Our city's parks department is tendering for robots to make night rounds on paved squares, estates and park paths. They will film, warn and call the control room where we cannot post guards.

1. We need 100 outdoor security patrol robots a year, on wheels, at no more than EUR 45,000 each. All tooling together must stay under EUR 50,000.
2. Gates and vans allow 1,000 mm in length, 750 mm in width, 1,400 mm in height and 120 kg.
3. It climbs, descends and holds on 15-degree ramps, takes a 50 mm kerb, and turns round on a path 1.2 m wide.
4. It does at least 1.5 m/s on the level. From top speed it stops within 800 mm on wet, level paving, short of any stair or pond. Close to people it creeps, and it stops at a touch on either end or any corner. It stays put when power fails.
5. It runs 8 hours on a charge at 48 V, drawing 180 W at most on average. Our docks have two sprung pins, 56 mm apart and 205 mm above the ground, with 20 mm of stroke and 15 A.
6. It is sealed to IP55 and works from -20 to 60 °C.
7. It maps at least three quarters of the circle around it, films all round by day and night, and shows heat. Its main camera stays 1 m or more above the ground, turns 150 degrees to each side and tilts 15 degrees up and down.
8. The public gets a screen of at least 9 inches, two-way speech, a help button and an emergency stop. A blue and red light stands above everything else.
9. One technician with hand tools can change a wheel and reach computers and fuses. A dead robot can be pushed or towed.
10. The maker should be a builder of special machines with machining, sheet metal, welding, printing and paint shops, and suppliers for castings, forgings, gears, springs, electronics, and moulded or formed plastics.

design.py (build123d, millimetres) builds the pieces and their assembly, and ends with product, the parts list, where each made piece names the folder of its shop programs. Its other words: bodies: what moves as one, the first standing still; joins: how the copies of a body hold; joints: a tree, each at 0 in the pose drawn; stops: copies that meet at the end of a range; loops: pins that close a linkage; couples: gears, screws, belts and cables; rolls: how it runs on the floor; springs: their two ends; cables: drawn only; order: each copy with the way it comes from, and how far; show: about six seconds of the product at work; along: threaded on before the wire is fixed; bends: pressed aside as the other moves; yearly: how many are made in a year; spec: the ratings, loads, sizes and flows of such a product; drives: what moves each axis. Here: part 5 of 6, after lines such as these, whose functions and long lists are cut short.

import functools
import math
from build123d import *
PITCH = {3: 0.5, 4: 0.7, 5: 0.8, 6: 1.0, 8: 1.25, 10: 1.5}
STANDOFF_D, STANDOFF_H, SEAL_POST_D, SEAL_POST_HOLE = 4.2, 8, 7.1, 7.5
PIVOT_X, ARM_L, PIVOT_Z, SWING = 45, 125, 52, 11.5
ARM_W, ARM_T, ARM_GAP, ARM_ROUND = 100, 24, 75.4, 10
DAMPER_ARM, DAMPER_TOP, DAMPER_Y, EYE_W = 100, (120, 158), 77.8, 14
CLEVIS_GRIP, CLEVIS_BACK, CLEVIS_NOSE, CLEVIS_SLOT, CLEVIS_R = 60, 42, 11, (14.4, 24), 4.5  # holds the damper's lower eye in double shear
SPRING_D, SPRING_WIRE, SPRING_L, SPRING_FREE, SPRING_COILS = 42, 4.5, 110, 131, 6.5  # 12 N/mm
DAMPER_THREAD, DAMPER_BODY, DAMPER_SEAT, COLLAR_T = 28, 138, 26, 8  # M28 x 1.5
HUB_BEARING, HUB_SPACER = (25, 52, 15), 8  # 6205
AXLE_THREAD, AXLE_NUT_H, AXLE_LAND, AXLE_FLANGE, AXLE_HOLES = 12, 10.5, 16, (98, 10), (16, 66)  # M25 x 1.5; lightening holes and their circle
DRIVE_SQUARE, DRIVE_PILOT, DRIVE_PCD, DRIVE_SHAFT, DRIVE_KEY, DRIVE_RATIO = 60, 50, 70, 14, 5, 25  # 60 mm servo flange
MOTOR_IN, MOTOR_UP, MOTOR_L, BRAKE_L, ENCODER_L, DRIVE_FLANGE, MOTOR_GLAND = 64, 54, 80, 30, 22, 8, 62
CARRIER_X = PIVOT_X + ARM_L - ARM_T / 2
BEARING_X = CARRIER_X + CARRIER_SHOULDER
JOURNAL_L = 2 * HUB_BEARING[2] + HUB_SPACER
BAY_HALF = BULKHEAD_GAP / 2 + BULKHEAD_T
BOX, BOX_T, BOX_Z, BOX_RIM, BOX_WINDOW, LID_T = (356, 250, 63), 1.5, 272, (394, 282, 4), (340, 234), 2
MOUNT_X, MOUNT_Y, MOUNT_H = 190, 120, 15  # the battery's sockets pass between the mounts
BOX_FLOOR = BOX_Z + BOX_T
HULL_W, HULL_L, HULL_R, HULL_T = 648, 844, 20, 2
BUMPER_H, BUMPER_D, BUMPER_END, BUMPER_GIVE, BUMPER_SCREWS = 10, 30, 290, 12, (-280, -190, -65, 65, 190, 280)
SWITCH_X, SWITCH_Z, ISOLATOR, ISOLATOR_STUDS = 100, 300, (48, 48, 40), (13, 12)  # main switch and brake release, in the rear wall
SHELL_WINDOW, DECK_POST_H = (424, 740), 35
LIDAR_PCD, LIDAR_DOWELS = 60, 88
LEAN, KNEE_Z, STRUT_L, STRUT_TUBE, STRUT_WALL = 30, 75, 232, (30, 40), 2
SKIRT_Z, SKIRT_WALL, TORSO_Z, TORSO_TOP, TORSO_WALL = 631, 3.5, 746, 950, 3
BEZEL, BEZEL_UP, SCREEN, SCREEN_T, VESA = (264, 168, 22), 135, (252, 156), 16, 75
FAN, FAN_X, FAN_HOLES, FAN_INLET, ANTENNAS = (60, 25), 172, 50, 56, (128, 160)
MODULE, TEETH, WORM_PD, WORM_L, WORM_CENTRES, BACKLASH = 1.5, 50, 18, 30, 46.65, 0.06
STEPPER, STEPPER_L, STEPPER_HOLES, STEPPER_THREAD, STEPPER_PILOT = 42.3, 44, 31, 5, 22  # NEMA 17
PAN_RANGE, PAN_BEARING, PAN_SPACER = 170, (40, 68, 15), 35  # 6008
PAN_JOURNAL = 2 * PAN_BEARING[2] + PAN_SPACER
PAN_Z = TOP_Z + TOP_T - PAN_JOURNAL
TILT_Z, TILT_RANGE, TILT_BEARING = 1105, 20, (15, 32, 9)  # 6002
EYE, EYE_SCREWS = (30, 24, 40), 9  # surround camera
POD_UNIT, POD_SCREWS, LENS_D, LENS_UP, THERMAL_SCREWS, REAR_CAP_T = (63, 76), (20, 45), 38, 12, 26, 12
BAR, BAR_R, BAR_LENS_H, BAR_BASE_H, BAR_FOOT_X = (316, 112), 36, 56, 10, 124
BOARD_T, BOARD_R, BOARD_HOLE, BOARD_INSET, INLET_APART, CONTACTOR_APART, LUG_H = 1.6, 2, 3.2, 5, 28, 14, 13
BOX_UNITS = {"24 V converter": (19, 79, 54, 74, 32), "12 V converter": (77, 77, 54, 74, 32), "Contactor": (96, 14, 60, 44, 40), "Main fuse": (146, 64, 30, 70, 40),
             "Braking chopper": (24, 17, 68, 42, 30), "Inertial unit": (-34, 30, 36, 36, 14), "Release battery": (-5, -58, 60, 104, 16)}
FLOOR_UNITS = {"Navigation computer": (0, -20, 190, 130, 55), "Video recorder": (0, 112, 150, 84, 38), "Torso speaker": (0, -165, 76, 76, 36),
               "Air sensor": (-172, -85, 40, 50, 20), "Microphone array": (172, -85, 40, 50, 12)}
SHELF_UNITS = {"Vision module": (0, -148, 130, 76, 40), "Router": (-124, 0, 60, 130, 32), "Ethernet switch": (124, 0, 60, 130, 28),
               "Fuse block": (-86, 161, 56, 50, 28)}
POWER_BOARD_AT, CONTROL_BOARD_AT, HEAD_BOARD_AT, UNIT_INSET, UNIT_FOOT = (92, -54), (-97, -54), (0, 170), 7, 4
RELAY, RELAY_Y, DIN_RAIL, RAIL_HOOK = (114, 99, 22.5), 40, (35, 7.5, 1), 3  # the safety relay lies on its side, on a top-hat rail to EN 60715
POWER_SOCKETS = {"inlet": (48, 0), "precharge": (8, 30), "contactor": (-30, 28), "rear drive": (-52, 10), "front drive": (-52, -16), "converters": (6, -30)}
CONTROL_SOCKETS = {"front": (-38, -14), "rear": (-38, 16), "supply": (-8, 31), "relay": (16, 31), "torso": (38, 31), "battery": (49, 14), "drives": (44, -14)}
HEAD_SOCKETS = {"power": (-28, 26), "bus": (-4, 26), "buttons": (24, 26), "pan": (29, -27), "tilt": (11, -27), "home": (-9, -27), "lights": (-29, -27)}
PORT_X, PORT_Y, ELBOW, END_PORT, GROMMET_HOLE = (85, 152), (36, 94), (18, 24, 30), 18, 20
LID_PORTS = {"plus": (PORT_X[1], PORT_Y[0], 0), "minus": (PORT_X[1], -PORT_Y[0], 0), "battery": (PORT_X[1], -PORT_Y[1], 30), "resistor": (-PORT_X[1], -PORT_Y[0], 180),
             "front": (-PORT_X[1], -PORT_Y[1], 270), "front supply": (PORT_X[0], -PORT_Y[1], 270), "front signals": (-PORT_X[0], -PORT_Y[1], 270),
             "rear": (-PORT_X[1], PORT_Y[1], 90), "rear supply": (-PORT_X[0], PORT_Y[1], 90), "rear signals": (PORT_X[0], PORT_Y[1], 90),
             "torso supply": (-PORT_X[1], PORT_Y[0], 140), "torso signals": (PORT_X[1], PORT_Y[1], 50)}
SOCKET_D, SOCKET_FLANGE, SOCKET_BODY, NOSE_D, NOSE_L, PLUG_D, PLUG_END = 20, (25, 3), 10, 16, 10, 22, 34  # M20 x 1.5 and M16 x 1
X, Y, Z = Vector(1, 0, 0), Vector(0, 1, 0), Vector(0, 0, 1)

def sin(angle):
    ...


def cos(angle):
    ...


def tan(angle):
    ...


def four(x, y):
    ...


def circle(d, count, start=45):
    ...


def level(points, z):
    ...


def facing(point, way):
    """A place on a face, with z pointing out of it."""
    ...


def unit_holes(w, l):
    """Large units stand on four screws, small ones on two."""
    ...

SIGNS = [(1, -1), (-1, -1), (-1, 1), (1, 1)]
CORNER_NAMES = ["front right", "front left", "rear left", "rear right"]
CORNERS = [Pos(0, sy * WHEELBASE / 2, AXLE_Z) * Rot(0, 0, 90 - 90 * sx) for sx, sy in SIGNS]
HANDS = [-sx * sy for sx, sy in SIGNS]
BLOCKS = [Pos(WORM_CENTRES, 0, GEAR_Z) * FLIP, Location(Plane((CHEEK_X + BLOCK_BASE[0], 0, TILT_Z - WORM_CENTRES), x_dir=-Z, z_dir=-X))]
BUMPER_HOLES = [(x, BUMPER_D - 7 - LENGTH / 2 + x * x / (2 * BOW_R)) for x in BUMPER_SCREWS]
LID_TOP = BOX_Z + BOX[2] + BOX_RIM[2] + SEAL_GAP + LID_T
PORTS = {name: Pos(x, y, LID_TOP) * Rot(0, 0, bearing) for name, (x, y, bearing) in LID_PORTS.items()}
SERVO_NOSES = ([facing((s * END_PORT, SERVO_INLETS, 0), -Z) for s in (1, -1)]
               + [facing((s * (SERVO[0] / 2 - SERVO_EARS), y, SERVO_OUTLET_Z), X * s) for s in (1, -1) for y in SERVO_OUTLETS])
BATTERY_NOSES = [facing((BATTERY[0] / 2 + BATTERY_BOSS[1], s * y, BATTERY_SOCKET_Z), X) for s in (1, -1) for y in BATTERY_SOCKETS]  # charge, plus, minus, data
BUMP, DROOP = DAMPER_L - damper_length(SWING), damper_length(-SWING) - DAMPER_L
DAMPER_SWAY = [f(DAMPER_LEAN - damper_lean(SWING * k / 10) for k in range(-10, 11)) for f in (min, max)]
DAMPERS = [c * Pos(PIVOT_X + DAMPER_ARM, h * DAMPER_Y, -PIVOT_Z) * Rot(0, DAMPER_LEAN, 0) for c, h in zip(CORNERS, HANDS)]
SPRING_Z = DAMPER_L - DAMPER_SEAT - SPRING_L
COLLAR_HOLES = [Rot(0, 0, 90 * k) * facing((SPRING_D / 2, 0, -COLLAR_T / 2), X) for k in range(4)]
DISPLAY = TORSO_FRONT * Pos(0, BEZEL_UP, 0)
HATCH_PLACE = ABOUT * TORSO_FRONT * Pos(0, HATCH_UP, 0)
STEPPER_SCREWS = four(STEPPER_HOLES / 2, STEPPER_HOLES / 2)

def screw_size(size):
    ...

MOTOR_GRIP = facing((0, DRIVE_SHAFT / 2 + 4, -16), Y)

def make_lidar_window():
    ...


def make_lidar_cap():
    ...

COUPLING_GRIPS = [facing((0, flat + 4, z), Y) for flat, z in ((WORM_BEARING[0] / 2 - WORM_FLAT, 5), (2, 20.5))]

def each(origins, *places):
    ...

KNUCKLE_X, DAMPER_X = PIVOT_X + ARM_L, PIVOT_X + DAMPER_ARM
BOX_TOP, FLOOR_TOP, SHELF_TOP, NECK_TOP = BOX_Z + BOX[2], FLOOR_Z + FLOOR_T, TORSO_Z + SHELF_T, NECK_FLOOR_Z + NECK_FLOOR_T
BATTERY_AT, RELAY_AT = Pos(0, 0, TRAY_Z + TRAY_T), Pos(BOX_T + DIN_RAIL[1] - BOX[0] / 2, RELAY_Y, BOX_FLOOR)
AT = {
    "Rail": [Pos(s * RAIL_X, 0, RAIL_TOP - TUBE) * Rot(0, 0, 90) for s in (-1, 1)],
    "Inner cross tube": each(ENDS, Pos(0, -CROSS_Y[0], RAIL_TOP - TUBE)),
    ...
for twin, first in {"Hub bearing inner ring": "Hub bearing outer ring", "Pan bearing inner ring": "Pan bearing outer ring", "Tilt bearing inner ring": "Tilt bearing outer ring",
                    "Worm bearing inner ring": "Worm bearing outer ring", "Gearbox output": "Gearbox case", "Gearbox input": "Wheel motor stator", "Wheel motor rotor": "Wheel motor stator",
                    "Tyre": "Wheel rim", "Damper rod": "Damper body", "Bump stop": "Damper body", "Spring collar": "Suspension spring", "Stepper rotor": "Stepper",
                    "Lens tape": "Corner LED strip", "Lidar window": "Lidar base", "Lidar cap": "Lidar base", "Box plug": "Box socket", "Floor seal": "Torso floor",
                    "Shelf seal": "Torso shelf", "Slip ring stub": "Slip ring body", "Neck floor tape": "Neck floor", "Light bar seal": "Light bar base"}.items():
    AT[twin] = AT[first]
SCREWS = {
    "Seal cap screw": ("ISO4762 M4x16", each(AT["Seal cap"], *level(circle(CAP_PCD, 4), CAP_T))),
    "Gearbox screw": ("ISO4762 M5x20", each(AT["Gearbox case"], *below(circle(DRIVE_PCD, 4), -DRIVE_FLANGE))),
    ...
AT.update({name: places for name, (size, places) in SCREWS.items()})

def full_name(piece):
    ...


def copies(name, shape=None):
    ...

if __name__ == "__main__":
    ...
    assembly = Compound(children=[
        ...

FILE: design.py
        *copies("Lidar window", make_lidar_window()),  # Lidar window
        *copies("Lidar cap", make_lidar_cap()),  # Lidar cap
        *copies("Seal cap screw"),  # Seal cap screw, thread lock
        *copies("Gearbox screw"),  # Gearbox screw, thread lock
        *copies("Motor screw"),  # Motor screw, thread lock
        *copies("Motor set screw"),  # Motor set screw, thread lock
        *copies("Wheel bolt"),  # Wheel bolt, thread lock
        *copies("Resistor screw"),  # Resistor screw, thread lock
        *copies("Upper damper bolt"),  # Upper damper bolt
        *copies("Servo drive screw"),  # Servo drive screw, thread lock
        *copies("Collar set screw"),  # Collar set screw, nylon patch
        *copies("Strap screw"),  # Strap screw, thread lock
        *copies("Box unit screw"),  # Box unit screw, nylon patch
        *copies("Lid screw"),  # Lid screw, nylon patch
        *copies("Box board screw"),  # Box board screw, nylon patch
        *copies("Belly screw"),  # Belly screw, thread lock
        *copies("Bumper screw"),  # Bumper screw, thread lock
        *copies("Charging block screw"),  # Charging block screw
        *copies("Deck screw"),  # Deck screw, nylon patch
        *copies("Bridge screw"),  # Bridge screw, thread lock
        *copies("Lidar screw"),  # Lidar screw, thread lock
        *copies("Lidar plate screw"),  # Lidar plate screw, nylon patch
        *copies("Foot bolt"),  # Foot bolt, thread lock
        *copies("Strut screw"),  # Strut screw, thread lock
        *copies("Strut cover screw"),  # Strut cover screw, nylon patch
        *copies("Floor bolt"),  # Floor bolt, thread lock
        *copies("Floor unit screw"),  # Floor unit screw, nylon patch
        *copies("Fan screw"),  # Fan screw, nylon patch
        *copies("Floor post screw"),  # Floor post screw, thread lock
        *copies("Shelf screw"),  # Shelf screw, thread lock
        *copies("Upper post screw"),  # Upper post screw, thread lock
        *copies("Skirt screw"),  # Skirt screw, nylon patch
        *copies("Shelf unit screw"),  # Shelf unit screw, nylon patch
        *copies("Head board screw"),  # Head board screw, nylon patch
        *copies("Top plate screw"),  # Top plate screw, thread lock
        *copies("Torso shell screw"),  # Torso shell screw, nylon patch
        *copies("Hatch screw"),  # Hatch screw, nylon patch
        *copies("Display screw"),  # Display screw, nylon patch
        *copies("Pan housing screw"),  # Pan housing screw, thread lock
        *copies("Drive plate screw"),  # Drive plate screw, thread lock
        *copies("Worm wheel screw"),  # Worm wheel screw, thread lock
        *copies("Slip ring screw"),  # Slip ring screw, nylon patch
        *copies("Stay screw"),  # Stay screw, thread lock
        *copies("Worm block screw"),  # Worm block screw, thread lock
        *copies("Stepper screw"),  # Stepper screw, thread lock
        *copies("Motor plate screw"),  # Motor plate screw, thread lock
        *copies("Coupling set screw"),  # Coupling set screw, thread lock
        *copies("Home sensor screw"),  # Home sensor screw, thread lock
        *copies("Neck screw"),  # Neck screw, thread lock
        *copies("Cheek screw"),  # Cheek screw, thread lock
        *copies("Surround camera screw"),  # Surround camera screw, thread lock
        *copies("Neck wall screw"),  # Neck wall screw, thread lock
        *copies("Neck lid screw"),  # Neck lid screw, thread lock
        *copies("Buffer screw"),  # Buffer screw, thread lock
        *copies("Rib screw"),  # Rib screw, thread lock
        *copies("Pod screw"),  # Pod screw, nylon patch
        *copies("Tray screw"),  # Tray screw, thread lock
        *copies("Hood screw"),  # Hood screw, thread lock
        *copies("Face screw"),  # Face screw
        *copies("Rear cap screw"),  # Rear cap screw
        *copies("Thermal camera screw"),  # Thermal camera screw
    ])


# ---------------------------------------------------------------- the product
def made(material, finish, folder=None, **more):
    return {"folder": folder, "material": material, "finish": finish, **more}


def bought(name, finish, material, grams, *threads, **more):
    return {"bought": name, "finish": finish, "material": material, "grams": grams, **({"threads": [t for group in threads for t in group]} if threads else {}), **more}


def thread(d, places, start, end, male=False, pitch=None):
    """A thread along z of each place."""
    return [{"male": male, "d": d, "pitch": pitch or PITCH[d], "from": tuple((at * Pos(0, 0, start)).position), "to": tuple((at * Pos(0, 0, end)).position)} for at in places]


def unit(name, words, finish, grams, case=None):
    threads = [thread(4, level(unit_holes(*FLOOR_UNITS[name][2:4]), 0), 0, 8)] if name in FLOOR_UNITS else []
    return {name: bought(words, finish, case or ALUMINIUM, grams, *threads)}


def pod_threads(side):
    return thread(4, [facing((side * POD_UNIT[0] / 2, 0, -z), X * side) for z in POD_SCREWS], 0, -8)


def nose_threads(places):
    return thread(NOSE_D, places, SOCKET_FLANGE[1], NOSE_L, True, 1)


def names(piece, k=0, of=1):
    """The copies of a piece; with k and of, the k-th of so many equal shares."""
    count = len(AT[piece]) // of
    return [f"{full_name(piece)}-{k * count + n + 1}" for n in range(count)]


def share(pieces, k=0, of=1):
    return [name for piece in pieces.split(", ") for name in names(piece, k, of)]


def place_of(copy):
    piece, number = copy.rsplit("-", 1)
    return AT[piece.split(",")[0]][int(number) - 1]


def heading(place, way=Z):
    return tuple(round(v, 5) for v in (place * Pos(way)).position - place.position)


def put(pieces, way=None, travel=None, k=0, of=1):
    """One step: these pieces' copies come in together."""
    return [{"put": share(pieces, k, of), **({"from": tuple(way), "travel": travel} if way else {})}]


def fit(piece, travel=None, k=0, of=1, way=Z):
    """Each copy comes in along its own axis; those that lie parallel share a step."""
    steps = {}
    for copy in names(piece, k, of):
        steps.setdefault(heading(place_of(copy), way), []).append(copy)
    return [{"put": batch, "from": direction, "travel": travel or screw_size(SCREWS[piece][0])[1] + 2} for direction, batch in steps.items()]


def group(name, steps, way, travel):
    return [{"group": name, "steps": steps}, {"put": ["@" + name], "from": tuple(way), "travel": travel}]


def wound(piece):
    """A strip that is laid round an edge."""
    return [{"put": names(piece), "in_place": "wound"}]


def bearing(kind, k, of, way, travel):
    return put(f"{kind} bearing outer ring, {kind} bearing inner ring", way, travel, k, of)


def joined(kind, piece, hosts):
    """Joins the copies of a piece to their hosts, in equal shares."""
    hosts = share(hosts) if isinstance(hosts, str) else hosts
    return [[copy, hosts[n * len(hosts) // len(AT[piece])], kind] for n, copy in enumerate(names(piece))]


HERE = [Pos()]
STEEL, ALUMINIUM, SHEET, STAINLESS = "mild steel S235", "aluminium 6061-T6", "aluminium 5052-H32", "stainless steel 304"
BLACK, SATIN, DARK, SMOKED, BRIGHT, TEAL = "#161618 paint", "#2a2a2f paint", "#1b1b1d plastic", "#14150f plastic", "aluminium", "#14b4cf paint"
GEARBOX = "right-angle planetary gearbox, 60 mm, two stages, 25:1, 40 N m, IP65"
MOTOR = "brushless servo motor 60 mm, 48 V 250 W, 0.8 N m at 3000 rpm, 4000 rpm at most, with Hall sensors, 1024-line optical encoder and 24 V spring brake 0.64 N m, IP65"
DAMPER = "oil damper for a coil-over spring, 231 mm between eyes extended, 40 mm stroke, 1500 N s/m, with a 40 mm polyurethane buffer of 25 N/mm"
SLIP_RING_NAME = "capsule slip ring 22 mm, 36 ways of 2 A, for Ethernet and video, with flange"
WHEEL = "wheel 255 x 80, rubber tyre on an aluminium rim, 6 x M8 on 80"
STEPPER_NAME = "NEMA 17 stepper motor 0.45 N m, 1.5 A, with magnetic encoder"
LIDAR, LIGHT_BAR, MONITOR = "16-channel lidar, 12 V 9 W, IP67", "LED mini light bar, blue and red, 12 V 15 W, IP66", "sealed 10.4 inch touch display, 12 V 8 W, VESA 75"
BUSH, PANEL_THREAD = "flanged polymer bush 12 x 14 x 15", thread(22, HERE, 0, -14, True, 1)
PANEL_NUT = bought("panel nut M22 x 1", DARK, "PA6", 3, thread(22, HERE, 0, 4, pitch=1))
PLUG = bought("sealed circular plug, keyed, M16 screw lock, with the insert and the cable seal for its lead, IP67", DARK, "PA6-GF30", 20, thread(NOSE_D, HERE, SOCKET_FLANGE[1], NOSE_L, pitch=1))
SPACER = bought("hexagon spacer M5 x 35, male and female", "aluminium", ALUMINIUM, 8, thread(5, HERE, 0, -10, True), thread(5, HERE, DECK_POST_H, DECK_POST_H - 12))

PIECES = {
    **{name: made(STEEL, BLACK) for name in ("Rail", "Inner cross tube", "Outer cross tube", "Corner post", "Bumper beam", "Keel", "Bulkhead", "Outer bulkhead", "Bay web", "Damper lug", "Mount tab",
                                             "Strut pad", "Tow eye", "Battery tray", "Battery strap", "Belly plate", "Resistor plate")},
    **{name: made(ALUMINIUM, BRIGHT) for name in ("Seal cap", "Lower post", "Upper post", "Top plate", "Pan housing", "Pan spacer",
                                                  "Pan drive plate", "Worm block", "Motor plate", "Tilt cheek", "Tilt hub", "Neck floor")},
    **{name: made(SHEET, BRIGHT) for name in ("Electronics box", "Box rim", "Box lid", "Lidar bridge", "Hatch frame", "Head rib", "Slip ring stay")},
    **{name: made(ALUMINIUM, BLACK) for name in ("Lower wishbone", "Upper wishbone", "Hub carrier", "Lidar plate", "Strut foot", "Strut head")},
    **{name: made(SHEET, BLACK) for name in ("Front wall", "Rear wall", "Shell top", "Side lip", "Drop bracket", "Switch bracket", "Torso floor", "Torso shelf", "Neck half", "Neck lid")},
    **{name: made(SHEET, SATIN) for name in ("Hatch", "Head tray", "Head hood")},
    **{name: made("ASA", SATIN) for name in ("Deck", "Lidar pyramid", "Skirt", "Torso shell", "Rear cap")},
    **{name: made(STAINLESS, "stainless steel") for name in ("Hub spacer", "Upper damper sleeve")},
    **{name: made("acrylic", "#dfe8ee plastic") for name in ("Right lamp lens", "Left lamp lens")},
    **{name: made("acrylic", SMOKED) for name in ("End window", "Side window", "Camera window")},
    **{name: made("FR4", "green plastic") for name in ("Power board", "Control board", "Head board")},
    "Strut tube": made("aluminium 6063-T6", "#34363a paint"),
    "Strut cover": made("ASA", TEAL),
    "Display bezel": made("ASA", DARK),
    "Camera face": made("ASA", BLACK),
    "Spring collar": made(ALUMINIUM, BRIGHT, threads=thread(DAMPER_THREAD, HERE, -COLLAR_T, 4, pitch=1.5) + thread(4, COLLAR_HOLES[:1], 0, (DAMPER_THREAD - SPRING_D) / 2)),
    "Axle": made("alloy steel 42CrMo4", "zinc steel"),
    "Suspension spring": made("spring steel", "#c0281e paint"),
    "Charging block": made("acetal (POM)", DARK),
    "Charging contact": made("brass C360", "nickel"),
    "Pan spindle": made(ALUMINIUM, BLACK),
    "Worm": made("steel C45", "steel"),
    "Worm wheel": made("phosphor bronze", "bronze"),
    "Tilt shaft": made("stainless steel 420", "stainless steel"),
    **{full_name(name): {"bought": size, "finish": "black zinc flake"} for name, (size, _) in SCREWS.items()},
    **{name: {"bought": "ISO7040 M6"} for name in ("Mount nut", "Rim nut", "Contact nut", "Switch stud nut", "Antenna nut", "Light bar nut")},
    **{name: {"bought": "ISO7040 M10"} for name in ("Inner pivot nut", "Outer pivot nut", "Clevis nut")},
    **{name: {"bought": "CLINCH M4"} for name in ("Box unit nut", "Shelf nut", "Neck nut", "Rib nut")},
    **{name: {"bought": "STANDOFF M3x8"} for name in ("Box standoff", "Shelf standoff")},
    **{f"Hub bearing {side} ring": {"bought": "BEARING 6205"} for side in ("outer", "inner")},
    **{f"Tilt bearing {side} ring": {"bought": "BEARING 6002"} for side in ("outer", "inner")},
    **{f"Pan bearing {side} ring": bought("ball bearing 6008-2RS, 40 x 68 x 15", "steel", "bearing steel 100Cr6", grams) for side, grams in (("outer", 120), ("inner", 70))},
    **{f"Worm bearing {side} ring": bought("flanged ball bearing F608-2RS, 8 x 22 x 7", "steel", "bearing steel 100Cr6", grams) for side, grams in (("outer", 10), ("inner", 4))},
    **{name: bought(BUSH, "#3a3a3a plastic", "acetal (POM)", 1.3) for name in ("Wishbone bush", "Carrier bush")},
    "Lid standoff": {"bought": "STANDOFF M4x6"},
    "Hatch standoff": {"bought": "STANDOFF M4x8"},
    "Damper nut": {"bought": "ISO7040 M8"},
    "Contact jam nut": {"bought": "ISO4032 M6", "finish": "brass"},
    "Contact lug": bought("tinned ring lug M6, 4 mm2", "tin", "copper", 3),
    "Switch lug": bought("tinned ring lug M6, 16 mm2", "tin", "copper", 6),
    "Switch boot": bought("sealing boot for a battery isolator, with two cable sleeves, filled with dielectric grease", "black rubber", "rubber EPDM", 25),
    "Contact boot": bought("sealing boot for an M6 stud and its lug, filled with dielectric grease", "black rubber", "rubber EPDM", 8),
    "Slip ring washer": {"bought": "ISO7089 M3"},
    "Roof washer": bought("bonded sealing washer M4, 10 across, stainless with EPDM", "black rubber", STAINLESS, 0.5),
    "Roof ring": bought("self-adhesive EPDM gasket 106 x 80 x 3", "black rubber", "rubber EPDM", 13),
    "Worm wheel pin": bought("slotted spring pin ISO 8752, 4 x 16", "blackened steel", "spring steel", 1),
    "Charging block nut": {"bought": "ISO10511 M4"},
    "Tray nut": {"bought": "CLINCH M6"},
    **{name: {"bought": "CLINCH M5"} for name in ("Bridge nut", "Resistor nut")},
    "Worm clip": {"bought": "DIN6799 6", "flexible": True},
    "Lidar dowel": {"bought": "ISO2338 4x12"},
    "Pan stop pin": {"bought": "ISO2338 6x16"},
    "Hub pin": bought("hardened dowel pin ISO 8734, 5 x 36", "steel", "bearing steel 100Cr6", 5.5),
    "Inner pivot pin": bought("stainless shoulder screw ISO 7379, 12 x 110, M10, A4", "stainless steel", "stainless steel 316", 122, thread(10, HERE, -2 * BAY_HALF, -2 * BAY_HALF - 16, True)),
    "Outer pivot pin": bought("stainless shoulder screw ISO 7379, 12 x 100, M10, A4", "stainless steel", "stainless steel 316", 113, thread(10, HERE, -ARM_W, -ARM_W - 16, True)),
    "Clevis pin": bought("stainless shoulder screw ISO 7379, 12 x 60, M10, A4", "stainless steel", "stainless steel 316", 77, thread(10, HERE, -CLEVIS_GRIP, -CLEVIS_GRIP - 16, True)),
    "Rivet nut": bought("countersunk blind rivet nut M5", "zinc steel", "cold-heading steel C10C", 1.6, thread(5, HERE, 0, -10)),
    "Deck post": SPACER,
    "Stay post": SPACER,
    "Axle nut": bought("self-locking bearing nut GUK 25 x 1.5", "zinc steel", "steel C45", 36, thread(HUB_BEARING[0], HERE, 0, AXLE_NUT_H, pitch=1.5)),
    "Lip seal": bought("radial shaft seal 32 x 47 x 7, NBR", "black rubber", "rubber NBR", 10),
    "V-ring": bought("V-ring seal VA-45, NBR", "black rubber", "rubber NBR", 4),
    "Tilt buffer": bought("polyurethane buffer bush 10 x 18, 90 Shore A, on a steel sleeve", "black rubber", "TPU", 3),
    "Rubber mount": bought("rubber bobbin mount 20 x 15, M6 studs", "black rubber", "rubber NR", 16, thread(6, HERE, 0, -12, True), thread(6, HERE, MOUNT_H, MOUNT_H + 13, True)),
    # A grommet is split, so that it goes round cables that have their plugs; its insert, which grips and seals each cable, is drawn as one open hole
    **{name: bought("split sealing grommet for a 20 mm hole, IP66", "black rubber", "rubber EPDM", 2) for name in ("Deck grommet", "Floor grommet", "Neck grommet")},
    "Box socket": bought("sealed circular panel socket M20, keyed, one pole of 70 A, two of 30 A or up to 19 of 5 A, IP67", DARK, "PA6-GF30", 16,
                         thread(SOCKET_D, HERE, 0, -SOCKET_BODY, True, 1.5), nose_threads(HERE)),
    "Socket nut": bought("lock nut M20 x 1.5", DARK, "PA6", 2, thread(SOCKET_D, HERE, 0, 4, pitch=1.5)),
    **dict.fromkeys(("Battery plug", "Drive plug"), PLUG),
    "Box plug": {**PLUG, "bought": "angled " + PLUG["bought"], "grams": 24},
    "DIN rail": bought("aluminium top-hat rail 35 x 7.5, 30 long", BRIGHT, "aluminium 6063-T6", 4),
    "Cable clip": bought("self-adhesive clip for 18 mm conduit", DARK, "PA6", 2),
    "Conduit": bought("slit corrugated conduit 18 x 14", DARK, "PA6", 5),
    **{name: bought("push-on edge seal with a side bulb, EPDM sponge", "black rubber", "foam", grams) for name, grams in (("Floor seal", 60), ("Shelf seal", 50))},
    **{name: bought("self-adhesive EPDM sponge tape 9 x 3", "black rubber", "foam", grams)
       for name, grams in (("Deck tape", 12), ("Pyramid tape", 7), ("Lid tape", 5), ("Top tape", 2), ("Hatch tape", 3), ("Display tape", 2), ("Neck lid tape", 3))},
    "Light bar seal": bought("self-adhesive EPDM sponge washer 22 x 12 x 3", "black rubber", "foam", 0.2),
    "Neck floor tape": bought("self-adhesive closed-cell foam tape 5 x 0.8", "black rubber", "foam", 1),
    "Seam tape": bought("self-adhesive EPDM sealing tape 20 x 0.5", "black rubber", "rubber EPDM", 1.3),
    "Lap strip": bought("self-adhesive EPDM strip 18 x 1.5", "black rubber", "rubber EPDM", 12),
    "Neck flap": bought("extruded EPDM lip profile, 68 mm lip, with an adhesive foot", "black rubber", "rubber EPDM", 40),
    "Home flag": bought("self-adhesive matt black film, half ring 70 x 54", DARK, "PET", 0.2),
    "Slip ring body": bought(SLIP_RING_NAME, DARK, "PBT-GF30", 35),
    "Slip ring stub": bought(SLIP_RING_NAME, DARK, "PBT-GF30", 15),
    "Strap pad": bought("self-adhesive EPDM sponge strip 30 x 3", "black rubber", "foam", 5),
    **{name: bought("black acrylic foam tape 9 x 0.8, adhesive on both sides", "black rubber", "foam", 2) for name in ("End window tape", "Side window tape")},
    "Lens tape": bought("white acrylic foam tape 6 x 3, adhesive on both sides", "white plastic", "foam", 6),
    "Gearbox case": bought(GEARBOX, BLACK, ALUMINIUM, 850, thread(5, each([Pos(0, 0, -MOTOR_IN) * Rot(0, -90, 0)], *level(circle(DRIVE_PCD, 4), MOTOR_UP)), 0, -DRIVE_FLANGE)),
    "Gearbox output": bought(GEARBOX, "steel", "alloy steel 42CrMo4", 420),
    "Gearbox input": bought(GEARBOX, "steel", "alloy steel 42CrMo4", 80, thread(4, [MOTOR_GRIP], 1, -4)),
    "Wheel motor stator": bought(MOTOR, BLACK, ALUMINIUM, 720),
    "Wheel motor rotor": bought(MOTOR, "steel", "steel C45", 330),
    "Holding brake": bought(MOTOR, "zinc steel", STEEL, 280),
    "Wheel encoder": bought(MOTOR, DARK, "PA6-GF30", 60),
    "Wheel rim": bought(WHEEL, "#2c2c2e paint", ALUMINIUM, 750),
    "Tyre": bought(WHEEL, "black rubber", "rubber NR", 1250),
    "Damper body": bought(DAMPER, BLACK, ALUMINIUM, 170, thread(DAMPER_THREAD, HERE, 45, 85, True, 1.5)),
    "Damper rod": bought(DAMPER, "chrome", "steel C45", 110),
    "Bump stop": bought(DAMPER, "black rubber", "foam", 10),
    "Servo drive": bought("dual servo drive, 48 V, 2 x 15 A peak, CAN, safe torque off, brake lines passed through, IP65", BLACK, ALUMINIUM, 650, nose_threads(SERVO_NOSES)),
    "Battery": bought("sealed lithium iron phosphate battery 48 V 30 Ah, IP67, with two handles, 80 A fuse, protection board, thermistor, heater, charge gauge on CAN, "
                      "on-off input and a separate 15 A charge port with fuse and reverse blocking", "#27457a paint", STEEL, 14000, nose_threads(BATTERY_NOSES)),
    **unit("24 V converter", "DC-DC converter 48 V to 24 V, 5 A, 120 W", BRIGHT, 220),
    **unit("12 V converter", "DC-DC converter 48 V to 12 V, 12 A, 150 W", BRIGHT, 220),
    **unit("Release battery", "backup battery 24 V 0.6 Ah, lithium iron phosphate, with charger, protection board, thermistor and fuse", "#27457a paint", 200, "ABS"),
    **unit("Contactor", "DC contactor 60 V 80 A, 24 V coil with diode, mirror contact", DARK, 200, "PBT-GF30"),
    **unit("Braking chopper", "braking chopper for a 48 V rail, 25 A from 56 V, with a 60 A ideal diode toward the battery", BRIGHT, 130),
    "Braking resistor": bought("aluminium-cased braking resistor 2.7 ohm 400 W, with thermal switch and sealed lead, IP65", BRIGHT, ALUMINIUM, 750),
    "Safety relay": bought("configurable safety relay 24 V, 22.5 x 99 x 114, eight safe inputs, four reset and feedback inputs, timers, four 2 A outputs, a contact and a status output, "
                           "with rail clip", "#e0b400 plastic", "PA6", 180),
    **unit("Main fuse", "fuse 60 A 58 V in its holder", DARK, 60, "PBT-GF30"),
    **unit("Fuse block", "blade fuse block 12 V, eight ways with a return bar, fuses 2 A to 7.5 A", DARK, 80, "PBT-GF30"),
    **unit("Inertial unit", "nine-axis inertial unit, 12 V 0.3 W, CAN", "#c0281e paint", 35),
    **unit("Navigation computer", "fanless computer 12 V 25 W", BLACK, 1200),
    **unit("Video recorder", "network video recorder 12 V 6 W", "#55585c paint", 400),
    **unit("Torso speaker", "weatherproof loudspeaker 10 W with amplifier, 12 V", DARK, 220, "ABS"),
    **unit("Air sensor", "temperature, humidity and smoke sensor, 5 V 0.5 W", "#d8d8d4 plastic", 35, "ABS"),
    **unit("Microphone array", "microphone array, USB 5 V 0.5 W", DARK, 25, "ABS"),
    **unit("Vision module", "vision computer 12 V 15 W", BLACK, 420),
    **unit("Router", "4G, 5G and Wi-Fi router 12 V 6 W", "#55585c paint", 280),
    **unit("Ethernet switch", "eight-port Ethernet switch 12 V 3 W, with 12 W of power on the lidar's port", "#27457a paint", 220),
    "Fan": bought("fan 60 x 25, 12 V 2 W, IP55", DARK, "PBT-GF30", 60, thread(4, level(four(FAN_HOLES / 2, FAN_HOLES / 2), 0), 0, FAN[1])),
    "Fan filter": bought("fan filter 60 mm, louvred, with mat", DARK, "PP", 12),
    "Outlet filter": bought("self-adhesive air outlet filter 284 x 22, slotted, with mat", DARK, "ABS", 15),
    "Antenna": bought("stub antenna, 4G, 5G and Wi-Fi, M6 stud", DARK, "ABS", 18, thread(6, HERE, 0, -11, True)),
    "Bumper edge": bought("safety switch edge on an aluminium rail, 870 mm, with two active corners, two channels", "black rubber", ALUMINIUM, 350, thread(5, level(BUMPER_HOLES, 0), 0, 2 - BUMPER_H)),
    "Drop sensor": bought("laser distance sensor M16, 2 m, 12 V 0.5 W, IP67", DARK, "PBT-GF30", 25, thread(16, HERE, 0, -30, True, 1.5)),
    "Drop sensor nut": bought("lock nut M16 x 1.5", DARK, "PA6", 2, thread(16, HERE, 0, 5, pitch=1.5)),
    "Ultrasonic sensor": bought("ultrasonic range sensor M18, 12 V 0.3 W, IP67", DARK, "PBT-GF30", 14, thread(18, HERE, 0, -14, True, 1)),
    "Sensor nut": bought("lock nut M18 x 1", DARK, "PA6", 2, thread(18, HERE, 0, 4, pitch=1)),
    "Corner LED strip": bought("sealed white COB LED strip 10 x 2.5, self-adhesive, 12 V 2 W", "white plastic", "silicone", 7),
    "Main switch": bought("battery isolator switch 60 V 100 A, M6 studs, 22 mm neck, IP67", DARK, "PA6-GF30", 150, thread(22, HERE, 0, 7, True, 1),
                          thread(6, level([(0, -ISOLATOR_STUDS[0]), (0, ISOLATOR_STUDS[0])], -HULL_T - ISOLATOR[2]), 0, -ISOLATOR_STUDS[1], True)),
    "Release socket": bought("sealed panel socket 22 mm, keyed, seven poles of 5 A, with a bridging cap, IP67", DARK, "PA6-GF30", 50, PANEL_THREAD),
    "Stop button": bought("emergency stop button, latching, two break contacts, 22 mm, IP65", "#d01818 plastic", "PA6", 45, PANEL_THREAD),
    **dict.fromkeys(("Help button", "Reset button"), bought("push button 22 mm, 24 V 1 A, IP65", "stainless steel", STAINLESS, 30, PANEL_THREAD)),
    "Power button": bought("push button 22 mm, two make contacts, 24 V 1 A, IP65", "stainless steel", STAINLESS, 30, PANEL_THREAD),
    "Switch nut": PANEL_NUT,
    "Button nut": PANEL_NUT,
    "Lidar base": bought(LIDAR, "#3a3c40 paint", ALUMINIUM, 300, thread(4, level(circle(LIDAR_PCD, 3, 90), 0), 0, 8)),
    "Lidar window": bought(LIDAR, "#27507c plastic", "PC", 450),
    "Lidar cap": bought(LIDAR, "#3a3c40 paint", ALUMINIUM, 120),
    "Display": bought(MONITOR, DARK, ALUMINIUM, 700, thread(4, level(four(VESA / 2, VESA / 2), 0), 0, 10)),
    "Display glass": bought(MONITOR, "#77726e plastic", "glass", 70),
    "Stepper": bought(STEPPER_NAME, BLACK, STEEL, 260, thread(3, level(STEPPER_SCREWS, 0), 0, -STEPPER_THREAD)),
    "Stepper rotor": bought(STEPPER_NAME, "steel", "steel C45", 75),
    "Coupling": bought("beam coupling 19 x 25, bores 8 and 5", BRIGHT, ALUMINIUM, 14, thread(4, COUPLING_GRIPS, 2, -3.5)),
    "Home sensor": bought("reflective optical home sensor, 3.3 V", DARK, "PBT-GF30", 3),
    "Surround camera": bought("night-vision network camera 1080p, 110 degrees, 12 V 2 W, IP66", DARK, ALUMINIUM, 45, thread(3, level([(-EYE_SCREWS, 0), (EYE_SCREWS, 0)], 0), 0, 7)),
    "Main camera": bought("zoom camera 1080p with infrared lamps, 12 V 8 W, IP66", "#2e3034 paint", ALUMINIUM, 380, pod_threads(1)),
    "Head speaker": bought("weatherproof loudspeaker 15 W with amplifier, 12 V", DARK, "ABS", 260, pod_threads(-1)),
    "Video encoder": bought("sealed video encoder and eight-port network hub, 12 V 5 W, with fused 12 V outlets, IP66", "#55585c paint", ALUMINIUM, 320, pod_threads(1)),
    "Thermal camera": bought("thermal camera 384 x 288 with germanium window, 12 V 2 W, IP66", "#26262c paint", ALUMINIUM, 100),
    "Light bar base": bought(LIGHT_BAR, BLACK, ALUMINIUM, 600, thread(6, level([(-BAR_FOOT_X, 0), (BAR_FOOT_X, 0)], 0), 0, -11, True)),
    "Red lens": bought(LIGHT_BAR, "#e01822 plastic", "PC", 170),
    "Blue lens": bought(LIGHT_BAR, "#1660e0 plastic", "PC", 170),
}
for name, piece in PIECES.items():
    if "folder" in piece:
        piece["folder"] = name.lower().replace(" ", "_")

BODIES, JOINTS, LOOPS, STOPS, COUPLES, SPRINGS, DRIVES, BENDS = {"chassis": []}, [], [], [], [], [], [], []

for k, (corner, hand, side) in enumerate(zip(CORNERS, HANDS, CORNER_NAMES)):
    def at(x, z, y=0):
        return tuple((corner * Pos(x, hand * y, z)).position)

    lift, n = heading(corner, -Y), k + 1
    BODIES.update({
        f"{side} lower wishbone": share("Lower wishbone, Clevis pin, Clevis nut", k, 4) + share("Wishbone bush, Outer pivot pin, Outer pivot nut", 2 * k, 8),
        f"{side} upper wishbone": share("Upper wishbone", k, 4) + share("Wishbone bush, Outer pivot pin, Outer pivot nut", 2 * k + 1, 8),
        f"{side} carrier": share("Hub carrier, Carrier bush, Hub bearing outer ring, Seal cap, Seal cap screw, Lip seal, Gearbox case, Gearbox screw, Wheel motor stator, Holding brake, "
                                 "Wheel encoder, Motor screw", k, 4),
        f"{side} wheel": share("Axle, Hub bearing inner ring, Hub spacer, Axle nut, Gearbox output, Wheel rim, Tyre, Wheel bolt", k, 4),
        f"{side} rotor": share("Wheel motor rotor, Gearbox input, Motor set screw", k, 4),
        f"{side} damper rod": share("Damper rod, Bump stop", k, 4),
        f"{side} damper body": share("Damper body, Spring collar, Collar set screw, Suspension spring", k, 4)})
    JOINTS += [
        {"name": f"{side} suspension", "type": "hinge", "on": "chassis", "moves": f"{side} lower wishbone", "at": at(PIVOT_X, -PIVOT_Z), "axis": lift, "range": [-SWING, SWING]},
        {"name": f"{side} knuckle", "type": "hinge", "on": f"{side} lower wishbone", "moves": f"{side} carrier", "at": at(KNUCKLE_X, -PIVOT_Z), "axis": lift, "range": [-SWING, SWING]},
        {"name": f"{side} upper pivot", "type": "hinge", "on": "chassis", "moves": f"{side} upper wishbone", "at": at(PIVOT_X, PIVOT_Z), "axis": lift, "range": [-SWING, SWING]},
        {"name": f"{side} damper eye", "type": "hinge", "on": "chassis", "moves": f"{side} damper rod", "at": at(*DAMPER_TOP, DAMPER_Y), "axis": lift, "range": DAMPER_SWAY},
        {"name": f"{side} damper", "type": "slide", "on": f"{side} damper rod", "moves": f"{side} damper body", "at": tuple((DAMPERS[k] * Pos(0, 0, DAMPER_BODY - 4)).position),
         "axis": heading(DAMPERS[k]), "range": [-DROOP, BUMP]},
        {"name": f"{side} wheel", "type": "hinge", "on": f"{side} carrier", "moves": f"{side} wheel", "at": at(BEARING_X + JOURNAL_L / 2, 0), "axis": (1, 0, 0)},
        {"name": f"{side} rotor", "type": "hinge", "on": f"{side} carrier", "moves": f"{side} rotor", "at": at(CARRIER_X - MOTOR_IN, MOTOR_UP + MOTOR_L / 2), "axis": (0, 0, 1)}]
    LOOPS += [{"between": [f"{side} upper wishbone", f"{side} carrier"], "at": at(KNUCKLE_X, PIVOT_Z), "axis": lift},
              {"between": [f"{side} damper body", f"{side} lower wishbone"], "at": at(DAMPER_X, -PIVOT_Z, DAMPER_Y), "axis": lift}]
    STOPS += [{"joint": f"{side} suspension", "at": end, "between": [f"Damper body-{n}", f"Damper rod-{n}"]} for end in (SWING, -SWING)]
    BENDS.append([f"Bump stop-{n}", f"Damper body-{n}"])
    COUPLES.append({"follows": f"{side} rotor", "drive": f"{side} wheel", "ratio": -DRIVE_RATIO * SIGNS[k][0], "between": [f"Gearbox input-{n}", f"Gearbox output-{n}"], "unit": True})
    SPRINGS.append({"copy": f"Suspension spring-{n}", "from": [f"{side} damper body", tuple((DAMPERS[k] * Pos(0, 0, SPRING_Z)).position)],
                    "to": [f"{side} damper rod", tuple((DAMPERS[k] * Pos(0, 0, SPRING_Z + SPRING_L)).position)]})
    # 0.8 and 1.6 N m through 25:1 at 90 per cent. A turn on the spot on dry asphalt takes 19 N m; a 60 mm step is taken with a run-up of 0.8 m/s.
    # The brakes give 16 N m a wheel: twice what 15 degrees ask, and too little to lift the rear wheels.
    DRIVES.append({"joint": f"{side} wheel", "by": [f"Wheel motor stator-{n}", f"Wheel motor rotor-{n}"], "rated": 18, "peak": 36, "speed": 900, "brake": True})

BODIES["neck"] = (share("Pan spindle, Pan bearing inner ring, Pan spacer, V-ring, Neck floor, Neck screw, Surround camera, Surround camera screw, Tilt cheek, Cheek screw, "
                        "Tilt bearing outer ring, Tilt buffer, Buffer screw, Neck half, Neck nut, Neck wall screw, Neck lid, Neck lid screw, End window, Side window, End window tape, "
                        "Side window tape, Neck floor tape, Seam tape, Neck lid tape, Neck grommet, Slip ring body, Slip ring washer, Slip ring screw, Worm wheel pin")
                  + share("Worm wheel, Worm wheel screw, Home flag", 0, 2)
                  + share("Pan stop pin, Worm block, Worm block screw, Worm bearing outer ring, Motor plate, Motor plate screw, Stepper, Stepper screw, Home sensor, Home sensor screw", 1, 2))
BODIES["head"] = (share("Tilt shaft, Tilt bearing inner ring, Tilt hub, Hub pin, Head rib, Rib nut, Rib screw, Head tray, Tray screw, Camera face, Face screw, Camera window, "
                        "Thermal camera, Thermal camera screw, Main camera, Head speaker, Video encoder, Pod screw, Rear cap, Rear cap screw, Head hood, Hood screw, Light bar base, "
                        "Red lens, Blue lens, Light bar nut, Light bar seal, Neck flap, Lap strip") + share("Worm wheel, Worm wheel screw, Home flag", 1, 2))
JOINTS += [{"name": "head pan", "type": "hinge", "on": "chassis", "moves": "neck", "at": (0, 0, PAN_Z + PAN_JOURNAL / 2), "axis": (0, 0, 1), "range": [-PAN_RANGE, PAN_RANGE]},
           {"name": "head tilt", "type": "hinge", "on": "neck", "moves": "head", "at": (0, 0, TILT_Z), "axis": (1, 0, 0), "range": [-TILT_RANGE, TILT_RANGE]}]
for k, (axis, base, speed) in enumerate((("pan", "chassis", 60), ("tilt", "neck", 30))):
    BODIES[f"{axis} worm"] = share("Worm, Worm bearing inner ring, Worm clip, Coupling, Coupling set screw, Stepper rotor", k, 2)
    JOINTS.append({"name": f"{axis} worm", "type": "hinge", "on": base, "moves": f"{axis} worm", "at": tuple(BLOCKS[k].position), "axis": heading(BLOCKS[k], Y)})
    COUPLES.append({"follows": f"{axis} worm", "drive": f"head {axis}", "ratio": TEETH, "between": [f"Worm-{k + 1}", f"Worm wheel-{k + 1}"]})
    DRIVES.append({"joint": f"head {axis}", "by": [f"Stepper-{k + 1}", f"Stepper rotor-{k + 1}"], "rated": 3, "peak": 7, "speed": speed, "brake": False})

JOINS = [
    # MIG welds on the frame, TIG on the shell and the box, all before the coat
    *[[tube, rail, "weld"] for tube in share("Inner cross tube, Outer cross tube") for rail in names("Rail")],
    *joined("weld", "Corner post", ["Rail-2", "Rail-1", "Rail-1", "Rail-2"]), *joined("weld", "Corner post", ["Bumper beam-2", "Bumper beam-1"]),
    *[join for piece, tube in (("Bulkhead", "Inner cross tube"), ("Outer bulkhead", "Outer cross tube")) for host in (tube, "Keel", "Bay web") for join in joined("weld", piece, host)],
    *joined("weld", "Bay web", "Keel"), *joined("weld", "Tow eye", "Bumper beam"), *joined("weld", "Resistor plate", ["Rail-1"]),
    *joined("weld", "Drop bracket", "Front wall, Rear wall"), *joined("weld", "Switch bracket", "Rear wall"),
    *joined("weld", "Battery tray", "Keel"), *joined("weld", "Damper lug", "Inner cross tube"),
    *joined("weld", "Mount tab", ["Rail-2", "Rail-1"]), *joined("weld", "Strut pad", ["Rail-2", "Rail-1", "Rail-1", "Rail-2"]),
    *joined("weld", "Front wall", "Rear wall"), *joined("weld", "Front wall", "Shell top"), *joined("weld", "Rear wall", "Shell top"), *joined("weld", "Box rim", "Electronics box"),
    *joined("weld", "Side lip", "Front wall"), *joined("weld", "Side lip", "Rear wall"), *joined("weld", "DIN rail", "Electronics box"),
    *joined("clamp", "Safety relay", "DIN rail"), *joined("clamp", "Cable clip", "Conduit"),
    *joined("crimp", "Rivet nut", ["Rail-1"] * 3 + ["Rail-2"] * 3 + ["Inner cross tube-2"] * 2 + ["Inner cross tube-1"] * 2
            + ["Bumper beam-1"] * 3 + ["Bumper beam-2"] * 3 + ["Outer bulkhead-1"] * 4 + ["Outer bulkhead-2"] * 4),
    # The bearings' rings sit on transition fits (j6, N7), drawn line to line or 0.02 tight, and the V-ring is stretched on; all are listed as pressed
    *[join for piece, host in (("Tray nut", "Battery tray"), ("Box standoff", "Electronics box"), ("Bridge nut", "Lidar bridge"), ("Shelf nut", "Torso shelf"), ("Shelf standoff", "Torso shelf"),
                               ("Box unit nut", "Electronics box"), ("Lid standoff", "Box rim"), ("Hatch standoff", "Hatch frame"),
                               ("Resistor nut", "Resistor plate"), ("Switch boot", "Main switch"), ("Worm wheel pin", "Pan spindle"),
                               ("Wishbone bush", [f"{tier} wishbone-{k + 1}" for k in range(4) for tier in ("Lower", "Upper")]),
                               ("Rib nut", "Head rib"), ("Carrier bush", "Hub carrier"), ("Lip seal", "Seal cap"), ("Lidar dowel", "Lidar plate"),
                               ("Hub bearing outer ring", "Hub carrier"), ("Hub bearing inner ring", "Axle"), ("Pan bearing outer ring", "Pan housing"),
                               ("Pan bearing inner ring", "Pan spindle"), ("V-ring", "Pan spindle"), ("Tilt bearing outer ring", "Tilt cheek"), ("Tilt bearing inner ring", "Tilt shaft"),
                               ("Worm bearing outer ring", "Worm block"), ("Worm bearing inner ring", "Worm"), ("Hub pin", "Tilt hub"), ("Pan stop pin", "Top plate, Pan spindle"))
      for join in joined("press", piece, host)],
    *joined("press", "Gearbox output", "Axle"),  # k6 in H7, a push fit: the key carries the torque
    *joined("press", "Neck nut", ["Neck half-1", "Neck half-2", "Neck half-2", "Neck half-1"]),
    *[join for piece in ("Lens tape", "Corner LED strip") for join in joined("glue", piece, "Front wall, Rear wall")], *joined("glue", "Strap pad", "Battery strap"),
    *joined("glue", "Right lamp lens", names("Lens tape")[::2]), *joined("glue", "Left lamp lens", names("Lens tape")[1::2]),
    *joined("glue", "Deck tape", "Shell top"), *joined("glue", "Pyramid tape", "Deck"), *joined("glue", "Lid tape", "Box rim"), *joined("glue", "Top tape", "Top plate"),
    *joined("glue", "Display tape", "Display bezel"), *joined("glue", "Cable clip", ["Strut tube-3", "Strut tube-4"]),
    *[join for piece in ("Hatch frame", "Hatch tape", "Display bezel") for join in joined("glue", piece, "Torso shell")],
    *joined("glue", "Red lens", "Light bar base"), *joined("glue", "Blue lens", "Light bar base"), *joined("glue", "Camera window", "Camera face"),
    *joined("glue", "Outlet filter", "Torso shelf"), *joined("glue", "Roof ring", "Top plate"),
    *joined("glue", "Skirt", "Torso shelf"), *joined("glue", "Contact boot", "Rear wall"),  # bedded in sealant
    *[join for piece, host in (("Home flag", "Worm wheel"), ("Neck floor tape", "Neck floor"), ("Seam tape", "Neck half"), ("Neck lid tape", "Neck lid"), ("Neck flap", "Head tray"),
                               ("Lap strip", "Head tray"), ("Light bar seal", "Head hood")) for join in joined("glue", piece, host)],
    *[join for piece in ("Side window", "End window") for join in joined("glue", f"{piece} tape", "Neck half") + joined("glue", piece, f"{piece} tape")],
]


def corner_steps(k):
    out, inward, mine = Vector(heading(CORNERS[k], X)), Vector(heading(CORNERS[k], Y)) * HANDS[k], dict(k=k, of=4)
    up, side = Vector(heading(DAMPERS[k])), CORNER_NAMES[k]
    hub = [*put("Hub carrier", **mine), *fit("Carrier bush", 16, **mine), *bearing("Hub", 2 * k, 8, out, 50), *put("Hub spacer", out, 35, **mine), *bearing("Hub", 2 * k + 1, 8, out, 20),
           *put("Seal cap", out, 5, **mine), *fit("Seal cap screw", **mine), *put("Lip seal", out, 10, **mine), *put("Axle", out, 70, **mine), *put("Axle nut", -out, 20, **mine),
           *put("Gearbox case, Gearbox output, Gearbox input", -out, 40, **mine), *fit("Gearbox screw", **mine),
           *put("Wheel motor stator, Wheel motor rotor, Holding brake, Wheel encoder", Z, 30, **mine), *fit("Motor screw", **mine), *fit("Motor set screw", 16, **mine)]
    damper = [*put("Damper body, Damper rod, Bump stop", **mine), *put("Suspension spring", -up, 200, **mine), *put("Spring collar", -up, 100, **mine), *fit("Collar set screw", **mine),
              *put("Upper damper sleeve", -inward, 18, **mine)]
    return [*[step for n, tier in enumerate(("lower", "upper")) for step in
              group(f"{side} {tier} wishbone", put(f"{tier.title()} wishbone", **mine) + fit("Wishbone bush", 16, 2 * k + n, 8), out, 200)],
            *fit("Inner pivot pin", 130, **mine), *fit("Inner pivot nut", 18, **mine),
            *group(f"{side} damper", damper, out, 170), *fit("Clevis pin", 78, **mine), *fit("Clevis nut", 18, **mine), *fit("Upper damper bolt", **mine),
            *fit("Damper nut", 16, **mine), *group(f"{side} hub", hub, out, 220), *fit("Outer pivot pin", 120, **mine), *fit("Outer pivot nut", 18, **mine)]


def worm_steps(k):
    along, mine = Vector(heading(BLOCKS[k], Y)), dict(k=k, of=2)
    near = put("Worm bearing outer ring, Worm bearing inner ring", k=2 * k, of=4)[0]
    motor = [*put("Stepper, Stepper rotor", **mine), *fit("Motor plate", 25, **mine), *fit("Stepper screw", **mine)]
    return [*put("Worm block", **mine), {**near, "path": [tuple(along * 8), tuple(Vector(heading(BLOCKS[k])) * 40)]}, *put("Worm", -along, 85, **mine),
            *bearing("Worm", 2 * k + 1, 4, -along, 14), *fit("Worm clip", 14, way=-X, **mine), *put("Coupling", along, 40, **mine), *group(f"stepper {k + 1}", motor, along, 25),
            *fit("Motor plate screw", **mine), *fit("Coupling set screw", 10, **mine)]


def strut_steps(k):
    mine = dict(k=k, of=4)
    clips = [step for n, way in enumerate((-Z, Z)) for step in fit("Cable clip", 30, 2 * k + n - 4, 4, way)] if SIGNS[k][1] > 0 else []
    conduit = group(f"conduit {k - 1}", put("Conduit", k=k - 2, of=2) + clips, heading(AT["Strut tube"][k], X), 10) if clips else []
    return [*put("Strut foot", **mine), *fit("Strut tube", 50, **mine), *fit("Strut head", 50, way=Vector(sin(LEAN), 0, cos(LEAN)), **mine), *fit("Strut screw", **mine),
            *fit("Strut cover", 10, **mine), *fit("Strut cover screw", **mine), *conduit]


def belly_steps(k):
    mine = dict(k=k, of=2)
    return [*put("Belly plate", **mine), *put("Bumper edge", -Z, 10, **mine), *fit("Bumper screw", **mine)]


def stand_units(units, screws):
    return [*put(", ".join(units), Z, 70), *fit(screws)]


FRAME_STEPS = [*put("Rail", k=0, of=2), *put("Inner cross tube, Outer cross tube", X, 30), *put("Rail", X, 30, 1, 2), *put("Corner post", -Z, 30), *put("Bumper beam", -Z, 30),
               *fit("Tow eye", 10, way=X), *put("Bulkhead, Outer bulkhead", -Z, 40), *put("Bay web", -Z, 290), *put("Keel", -Z, 40), *put("Damper lug", -Z, 40), *put("Mount tab", -Z, 20),
               *put("Strut pad", Z, 20), *group("resistor plate", put("Resistor plate") + fit("Resistor nut", 5), -X, 10), *group("tray", put("Battery tray") + fit("Tray nut", 5), Z, 5),
               *fit("Rivet nut", 12), *fit("Rubber mount", 15), *fit("Mount nut", 12), *fit("Braking resistor", 10), *fit("Resistor screw")]
BOX_STEPS = [*put("Electronics box"), *put("DIN rail", Z, 70), *put("Box rim", Z, 10), *fit("Lid standoff", 8, way=-Z), *fit("Box standoff", 10, way=-Z), *fit("Box unit nut", 5),
             {"put": names("Safety relay"), "path": [(6, 0, 0), (0, 0, 70)]},
             *stand_units(BOX_UNITS, "Box unit screw"), *put("Power board, Control board", Z, 70), *fit("Box board screw"), *put("Lid tape", Z, 10)]
SHELL_STEPS = [*put("Shell top"), *put("Front wall", -Y, 450), *put("Rear wall", Y, 450), *put("Side lip", -Z, 10), *fit("Drop bracket", 10, way=-Z), *fit("Switch bracket", 10, way=-Z),
               *fit("Drop sensor", 60), *fit("Drop sensor nut", 42), *fit("Corner LED strip", 20, way=X - Y), *fit("Lens tape", 20, way=X - Y),
               *fit("Right lamp lens", 20, way=X - Y), *fit("Left lamp lens", 20, way=-X - Y), *fit("Ultrasonic sensor", 22), *fit("Sensor nut", 20),
               *fit("Main switch", 80, way=-Z), *fit("Release socket", 45), *fit("Switch nut", 45), *fit("Switch lug", 14), *fit("Switch stud nut", 14), *fit("Switch boot", 30),
               *fit("Charging block", 10), *fit("Charging block screw"), *fit("Charging block nut", 12),
               *fit("Charging contact", 25), *fit("Contact jam nut", 20), *fit("Contact lug", 16), *fit("Contact nut", 16), *fit("Contact boot", 22), *put("Deck tape", Z, 10)]
LIDAR_STEPS = [*put("Lidar plate"), *fit("Lidar dowel", 14), *put("Lidar base, Lidar window, Lidar cap", Z, 10), *fit("Lidar screw")]
BATTERY_PLUG_STEPS = [{"put": names("Battery plug"), "path": [(9, 0, 0), (0, 0, 42), (-100, 0, 0), (0, 0, 160)]}]
LID_STEPS = [*put("Box lid"), *fit("Box socket", 12), *fit("Socket nut", 12)]
FLOOR_STEPS = [*put("Torso floor"), *wound("Floor seal"), *fit("Floor grommet", 8), *stand_units(FLOOR_UNITS, "Floor unit screw"), *put("Fan", Z, 30), *put("Fan filter", -Z, 10), *fit("Fan screw"),
               *put("Lower post", Z, 20), *fit("Floor post screw")]
SHELF_STEPS = [*put("Torso shelf"), *fit("Shelf nut", 5), *fit("Shelf standoff", 10, way=-Z), *wound("Shelf seal"), *put("Outlet filter", Z, 10),
               *stand_units(SHELF_UNITS, "Shelf unit screw"), *put("Head board", Z, 20),
               *fit("Head board screw"), *fit("Antenna", 14), *fit("Antenna nut", 12), *put("Upper post", Z, 20), *fit("Upper post screw"), *put("Skirt", -Z, 20), *fit("Skirt screw")]
PAN_STEPS = [*put("Pan housing"), *bearing("Pan", 0, 2, -Z, 70), *put("Pan spacer", -Z, 55), *bearing("Pan", 1, 2, -Z, 20), *put("Top plate", Z, 15), *fit("Pan housing screw"),
             *put("Top tape", Z, 15), *put("Pan stop pin", Z, 10, 0, 2), *put("Roof ring", Z, 15),
             *put("Pan drive plate", -Z, 10), *fit("Drive plate screw"), *fit("Home sensor", 10, 0, 2), *fit("Home sensor screw", k=0, of=2),
             *group("spindle", put("Pan spindle") + put("V-ring", -Z, 85) + put("Pan stop pin", Z, 20, 1, 2), Z, 85), *put("Worm wheel", -Z, 30, 0, 2), *put("Worm wheel pin", -Z, 42),
             *fit("Worm wheel screw", k=0, of=2), *put("Slip ring body, Slip ring stub", -Z, 60), *fit("Slip ring washer", 20), *fit("Slip ring screw", 20),
             *fit("Home flag", 45, 0, 2, -X), *fit("Stay post", 12), *put("Slip ring stay", -X, 80), *fit("Stay screw"),
             *group("pan worm", worm_steps(0), X, 60), *fit("Worm block screw", k=0, of=2)]
TORSO_STEPS = [*put("Torso shell"), *group("hatch frame", put("Hatch frame") + fit("Hatch standoff", 10, way=-Z), heading(HATCH_PLACE, -Z), 10), *fit("Hatch tape", 5),
               *fit("Display bezel", 10), *fit("Display tape", 22), *put("Display, Display glass", heading(DISPLAY), 25), *fit("Display screw"),
               *fit("Stop button", 45, 1, 2), *fit("Button nut", 42, 4, 5)]
HATCH_STEPS = [*put("Hatch"), *fit("Stop button", 45, 0, 2), *fit("Help button", 45), *fit("Reset button", 45), *fit("Power button", 45),
               *[step for k in range(4) for step in fit("Button nut", 42, k, 5)]]
SHAFT_STEPS = [*put("Tilt shaft"), *put("Tilt hub", X, 100, 2, 3), *fit("Hub pin", 40, 2, 3), *put("Worm wheel", X, 90, 1, 2), *fit("Worm wheel screw", k=1, of=2), *fit("Home flag", 10, 1, 2, -X)]
NECK_STEPS = [*put("Tilt cheek", k=0, of=2), *bearing("Tilt", 0, 2, X, 12), *fit("Home sensor", 10, 1, 2), *fit("Home sensor screw", k=1, of=2), *group("tilt shaft", SHAFT_STEPS, -X, 40),
              *group("tilt worm", worm_steps(1), -Z, 80), *fit("Worm block screw", k=1, of=2), *put("Tilt cheek", -X, 40, 1, 2), *bearing("Tilt", 1, 2, -X, 32),
              *group("neck floor", put("Neck floor") + wound("Neck floor tape") + put("Surround camera", Z, 10) + fit("Surround camera screw"), -Z, 50), *fit("Cheek screw"),
              *group("right neck half", put("Neck half", k=0, of=2) + fit("Neck nut", 5, 0, 4) + fit("Neck nut", 5, 3, 4), X, 80),
              *group("left neck half", put("Neck half", k=1, of=2) + fit("Neck nut", 5, 1, 4) + fit("Neck nut", 5, 2, 4), -X, 80),
              *fit("Neck wall screw"), *fit("Seam tape", 3), *fit("End window tape", 5), *fit("Side window tape", 5),
              *fit("End window", 5), *fit("Side window", 5), *fit("Tilt buffer", 20), *fit("Buffer screw"),
              *put("Tilt hub", X, 22, 0, 3), *put("Tilt hub", -X, 22, 1, 3), *fit("Hub pin", 40, 0, 3), *fit("Hub pin", 40, 1, 3),
              *group("right rib", put("Head rib", k=0, of=2) + fit("Rib nut", 5, 0, 2) + put("Head speaker, Video encoder", X, 30) + fit("Pod screw", k=0, of=3) + fit("Pod screw", k=1, of=3), X, 15),
              *group("left rib", put("Head rib", k=1, of=2) + fit("Rib nut", 5, 1, 2) + put("Main camera", -X, 30) + fit("Pod screw", k=2, of=3), -X, 15), *fit("Rib screw"),
              *group("head tray", put("Head tray") + put("Neck flap", Z, 10) + fit("Lap strip", 10), -Z, 150), *fit("Tray screw")]
HEAD_STEPS = [*group("neck lid", put("Neck lid") + put("Neck lid tape", -Z, 40) + fit("Neck grommet", 6), Z, 90), *fit("Neck lid screw"),
              *group("face", put("Camera face") + fit("Camera window", 12) + fit("Thermal camera", 12, way=-Z) + fit("Thermal camera screw"), -Y, 70), *fit("Face screw", k=0, of=2),
              *put("Rear cap", Y, 20), *fit("Rear cap screw", k=0, of=2)]
ORDER = [
    *FRAME_STEPS, *[step for k in range(4) for step in corner_steps(k)], *fit("Servo drive", 14), *fit("Servo drive screw"), *fit("Drive plug", 9),
    *[step for k in range(4) for step in put("Wheel rim, Tyre", X * SIGNS[k][0], 90, k, 4)], *fit("Wheel bolt"),
    *[step for k in range(2) for step in group(f"belly {k + 1}", belly_steps(k), -Z, 60)], *fit("Belly screw"), *group("shell", SHELL_STEPS, Z, 230), *fit("Deck post", 12),
    *group("deck", put("Deck") + fit("Deck grommet", 8), Z, 120), *fit("Deck screw"),
    # battery and box go in and come out through the deck's opening, where a hand reaches every plug from above
    *put("Battery", Z, 300), *[step for k in range(2) for step in group(f"strap {k + 1}", put("Battery strap", k=k, of=2) + put("Strap pad", -Z, 10, k, 2), Z, 300)],
    *fit("Strap screw"), *BATTERY_PLUG_STEPS, *group("box", BOX_STEPS, Z, 125), *fit("Rim nut", 12), *group("lid", LID_STEPS, Z, 65), *fit("Lid screw"), *fit("Box plug", 50),
    *group("bridge", put("Lidar bridge") + fit("Bridge nut", 5), Z, 45), *fit("Bridge screw"),
    *put("Pyramid tape", Z, 90), *put("Lidar pyramid", Z, 90), *group("lidar", LIDAR_STEPS, Z, 10), *fit("Lidar plate screw"),
    *[step for k, side in enumerate(CORNER_NAMES) for step in group(f"{side} strut", strut_steps(k), Z, 60)], *fit("Foot bolt"),
    *group("floor", FLOOR_STEPS, Z, 20), *fit("Floor bolt"), *group("shelf", SHELF_STEPS, Z, 130), *fit("Shelf screw"),
    *group("pan unit", PAN_STEPS, Z, 120), *fit("Top plate screw"), *group("torso", TORSO_STEPS, Z, 240), *fit("Roof washer", 5), *fit("Torso shell screw"),
    *group("hatch", HATCH_STEPS, heading(HATCH_PLACE), 50), *fit("Hatch screw"),
    *group("neck and head", NECK_STEPS, Z, 30), *fit("Neck screw"), *HEAD_STEPS,
    *group("hood", put("Head hood") + put("Light bar seal", Z, 5) + put("Light bar base, Red lens, Blue lens", Z, 15) + fit("Light bar nut", 12), Z, 120), *fit("Hood screw"), *fit("Face screw", k=1, of=2),
    *fit("Rear cap screw", k=1, of=2),
]

SOCKETS = {name: (x + u, y + v, z + STANDOFF_H + BOARD_T) for (x, y), z, sockets in
           ((POWER_BOARD_AT, BOX_Z, POWER_SOCKETS), (CONTROL_BOARD_AT, BOX_Z, CONTROL_SOCKETS), (HEAD_BOARD_AT, TORSO_Z, HEAD_SOCKETS)) for name, (u, v) in sockets.items()}
for units, z in ((BOX_UNITS, BOX_FLOOR), (FLOOR_UNITS, FLOOR_TOP), (SHELF_UNITS, SHELF_TOP)):
    SOCKETS.update({name: (x, y, z + h) for name, (x, y, _, _, h) in units.items()})
SOCKETS["Safety relay"] = tuple((RELAY_AT * Pos(RELAY[0] - 40, 0, RELAY[2])).position)
SOCKETS.update({f"{name} port": (x, y, LID_TOP - SOCKET_BODY) for name, (x, y, _) in LID_PORTS.items()})


def cable(d, *route):
    """A cable round the corners of its route, bent to three diameters. A name moves the route on to that body; the span between two bodies hangs free."""
    runs, through = [("chassis", [])], []
    for item in route:
        if isinstance(item, str):
            runs.append((item, []))
        else:
            runs[-1][1].append(Vector(item))
    for body, corners in runs:
        ways = [(b - a).normalized() for a, b in zip(corners, corners[1:])]
        for corner, before, after in zip(corners, ways[:1] + ways, ways + ways[-1:]):
            lead = 3.1 * d * tan(before.get_angle(after) / 2)
            for at, way in [(corner - before * lead, before), (corner + after * lead, after)] if lead > 0.2 else [(corner, after)]:
                through.append([body, [round(v, 1) for v in at], [round(v, 3) for v in way]])
    return {"d": d, "finish": "black rubber", "through": through}


def out_of(socket, height, dx=0, dy=0):
    """Straight up or down from a socket to a height."""
    x, y, z = SOCKETS[socket]
    return [(x + dx, y + dy, z), (x + dx, y + dy, height)]


def into(socket, height, dx=0, dy=0):
    return out_of(socket, height, dx, dy)[::-1]


def lug(socket, dx, dy):
    """A ring lug on a screw terminal."""
    return Vector(SOCKETS[socket]) + Vector(dx, dy, LUG_H)


def along(place, start, end, aside=(0, 0, 0)):
    """Two points on a place's z."""
    return [(place * Pos(0, 0, z)).position + Vector(aside) for z in (start, end)]


def from_plug(place, run, aside=(0, 0, 0)):
    return along(place, PLUG_END, PLUG_END + run, aside)


def to_plug(place, run, aside=(0, 0, 0)):
    return from_plug(place, run, aside)[::-1]


def from_port(port, run, aside=0, up=0):
    """Out of an angled plug on the box's lid."""
    return [(PORTS[port] * Pos(ELBOW[2] + reach, aside, ELBOW[1] + up)).position for reach in (0, run)]
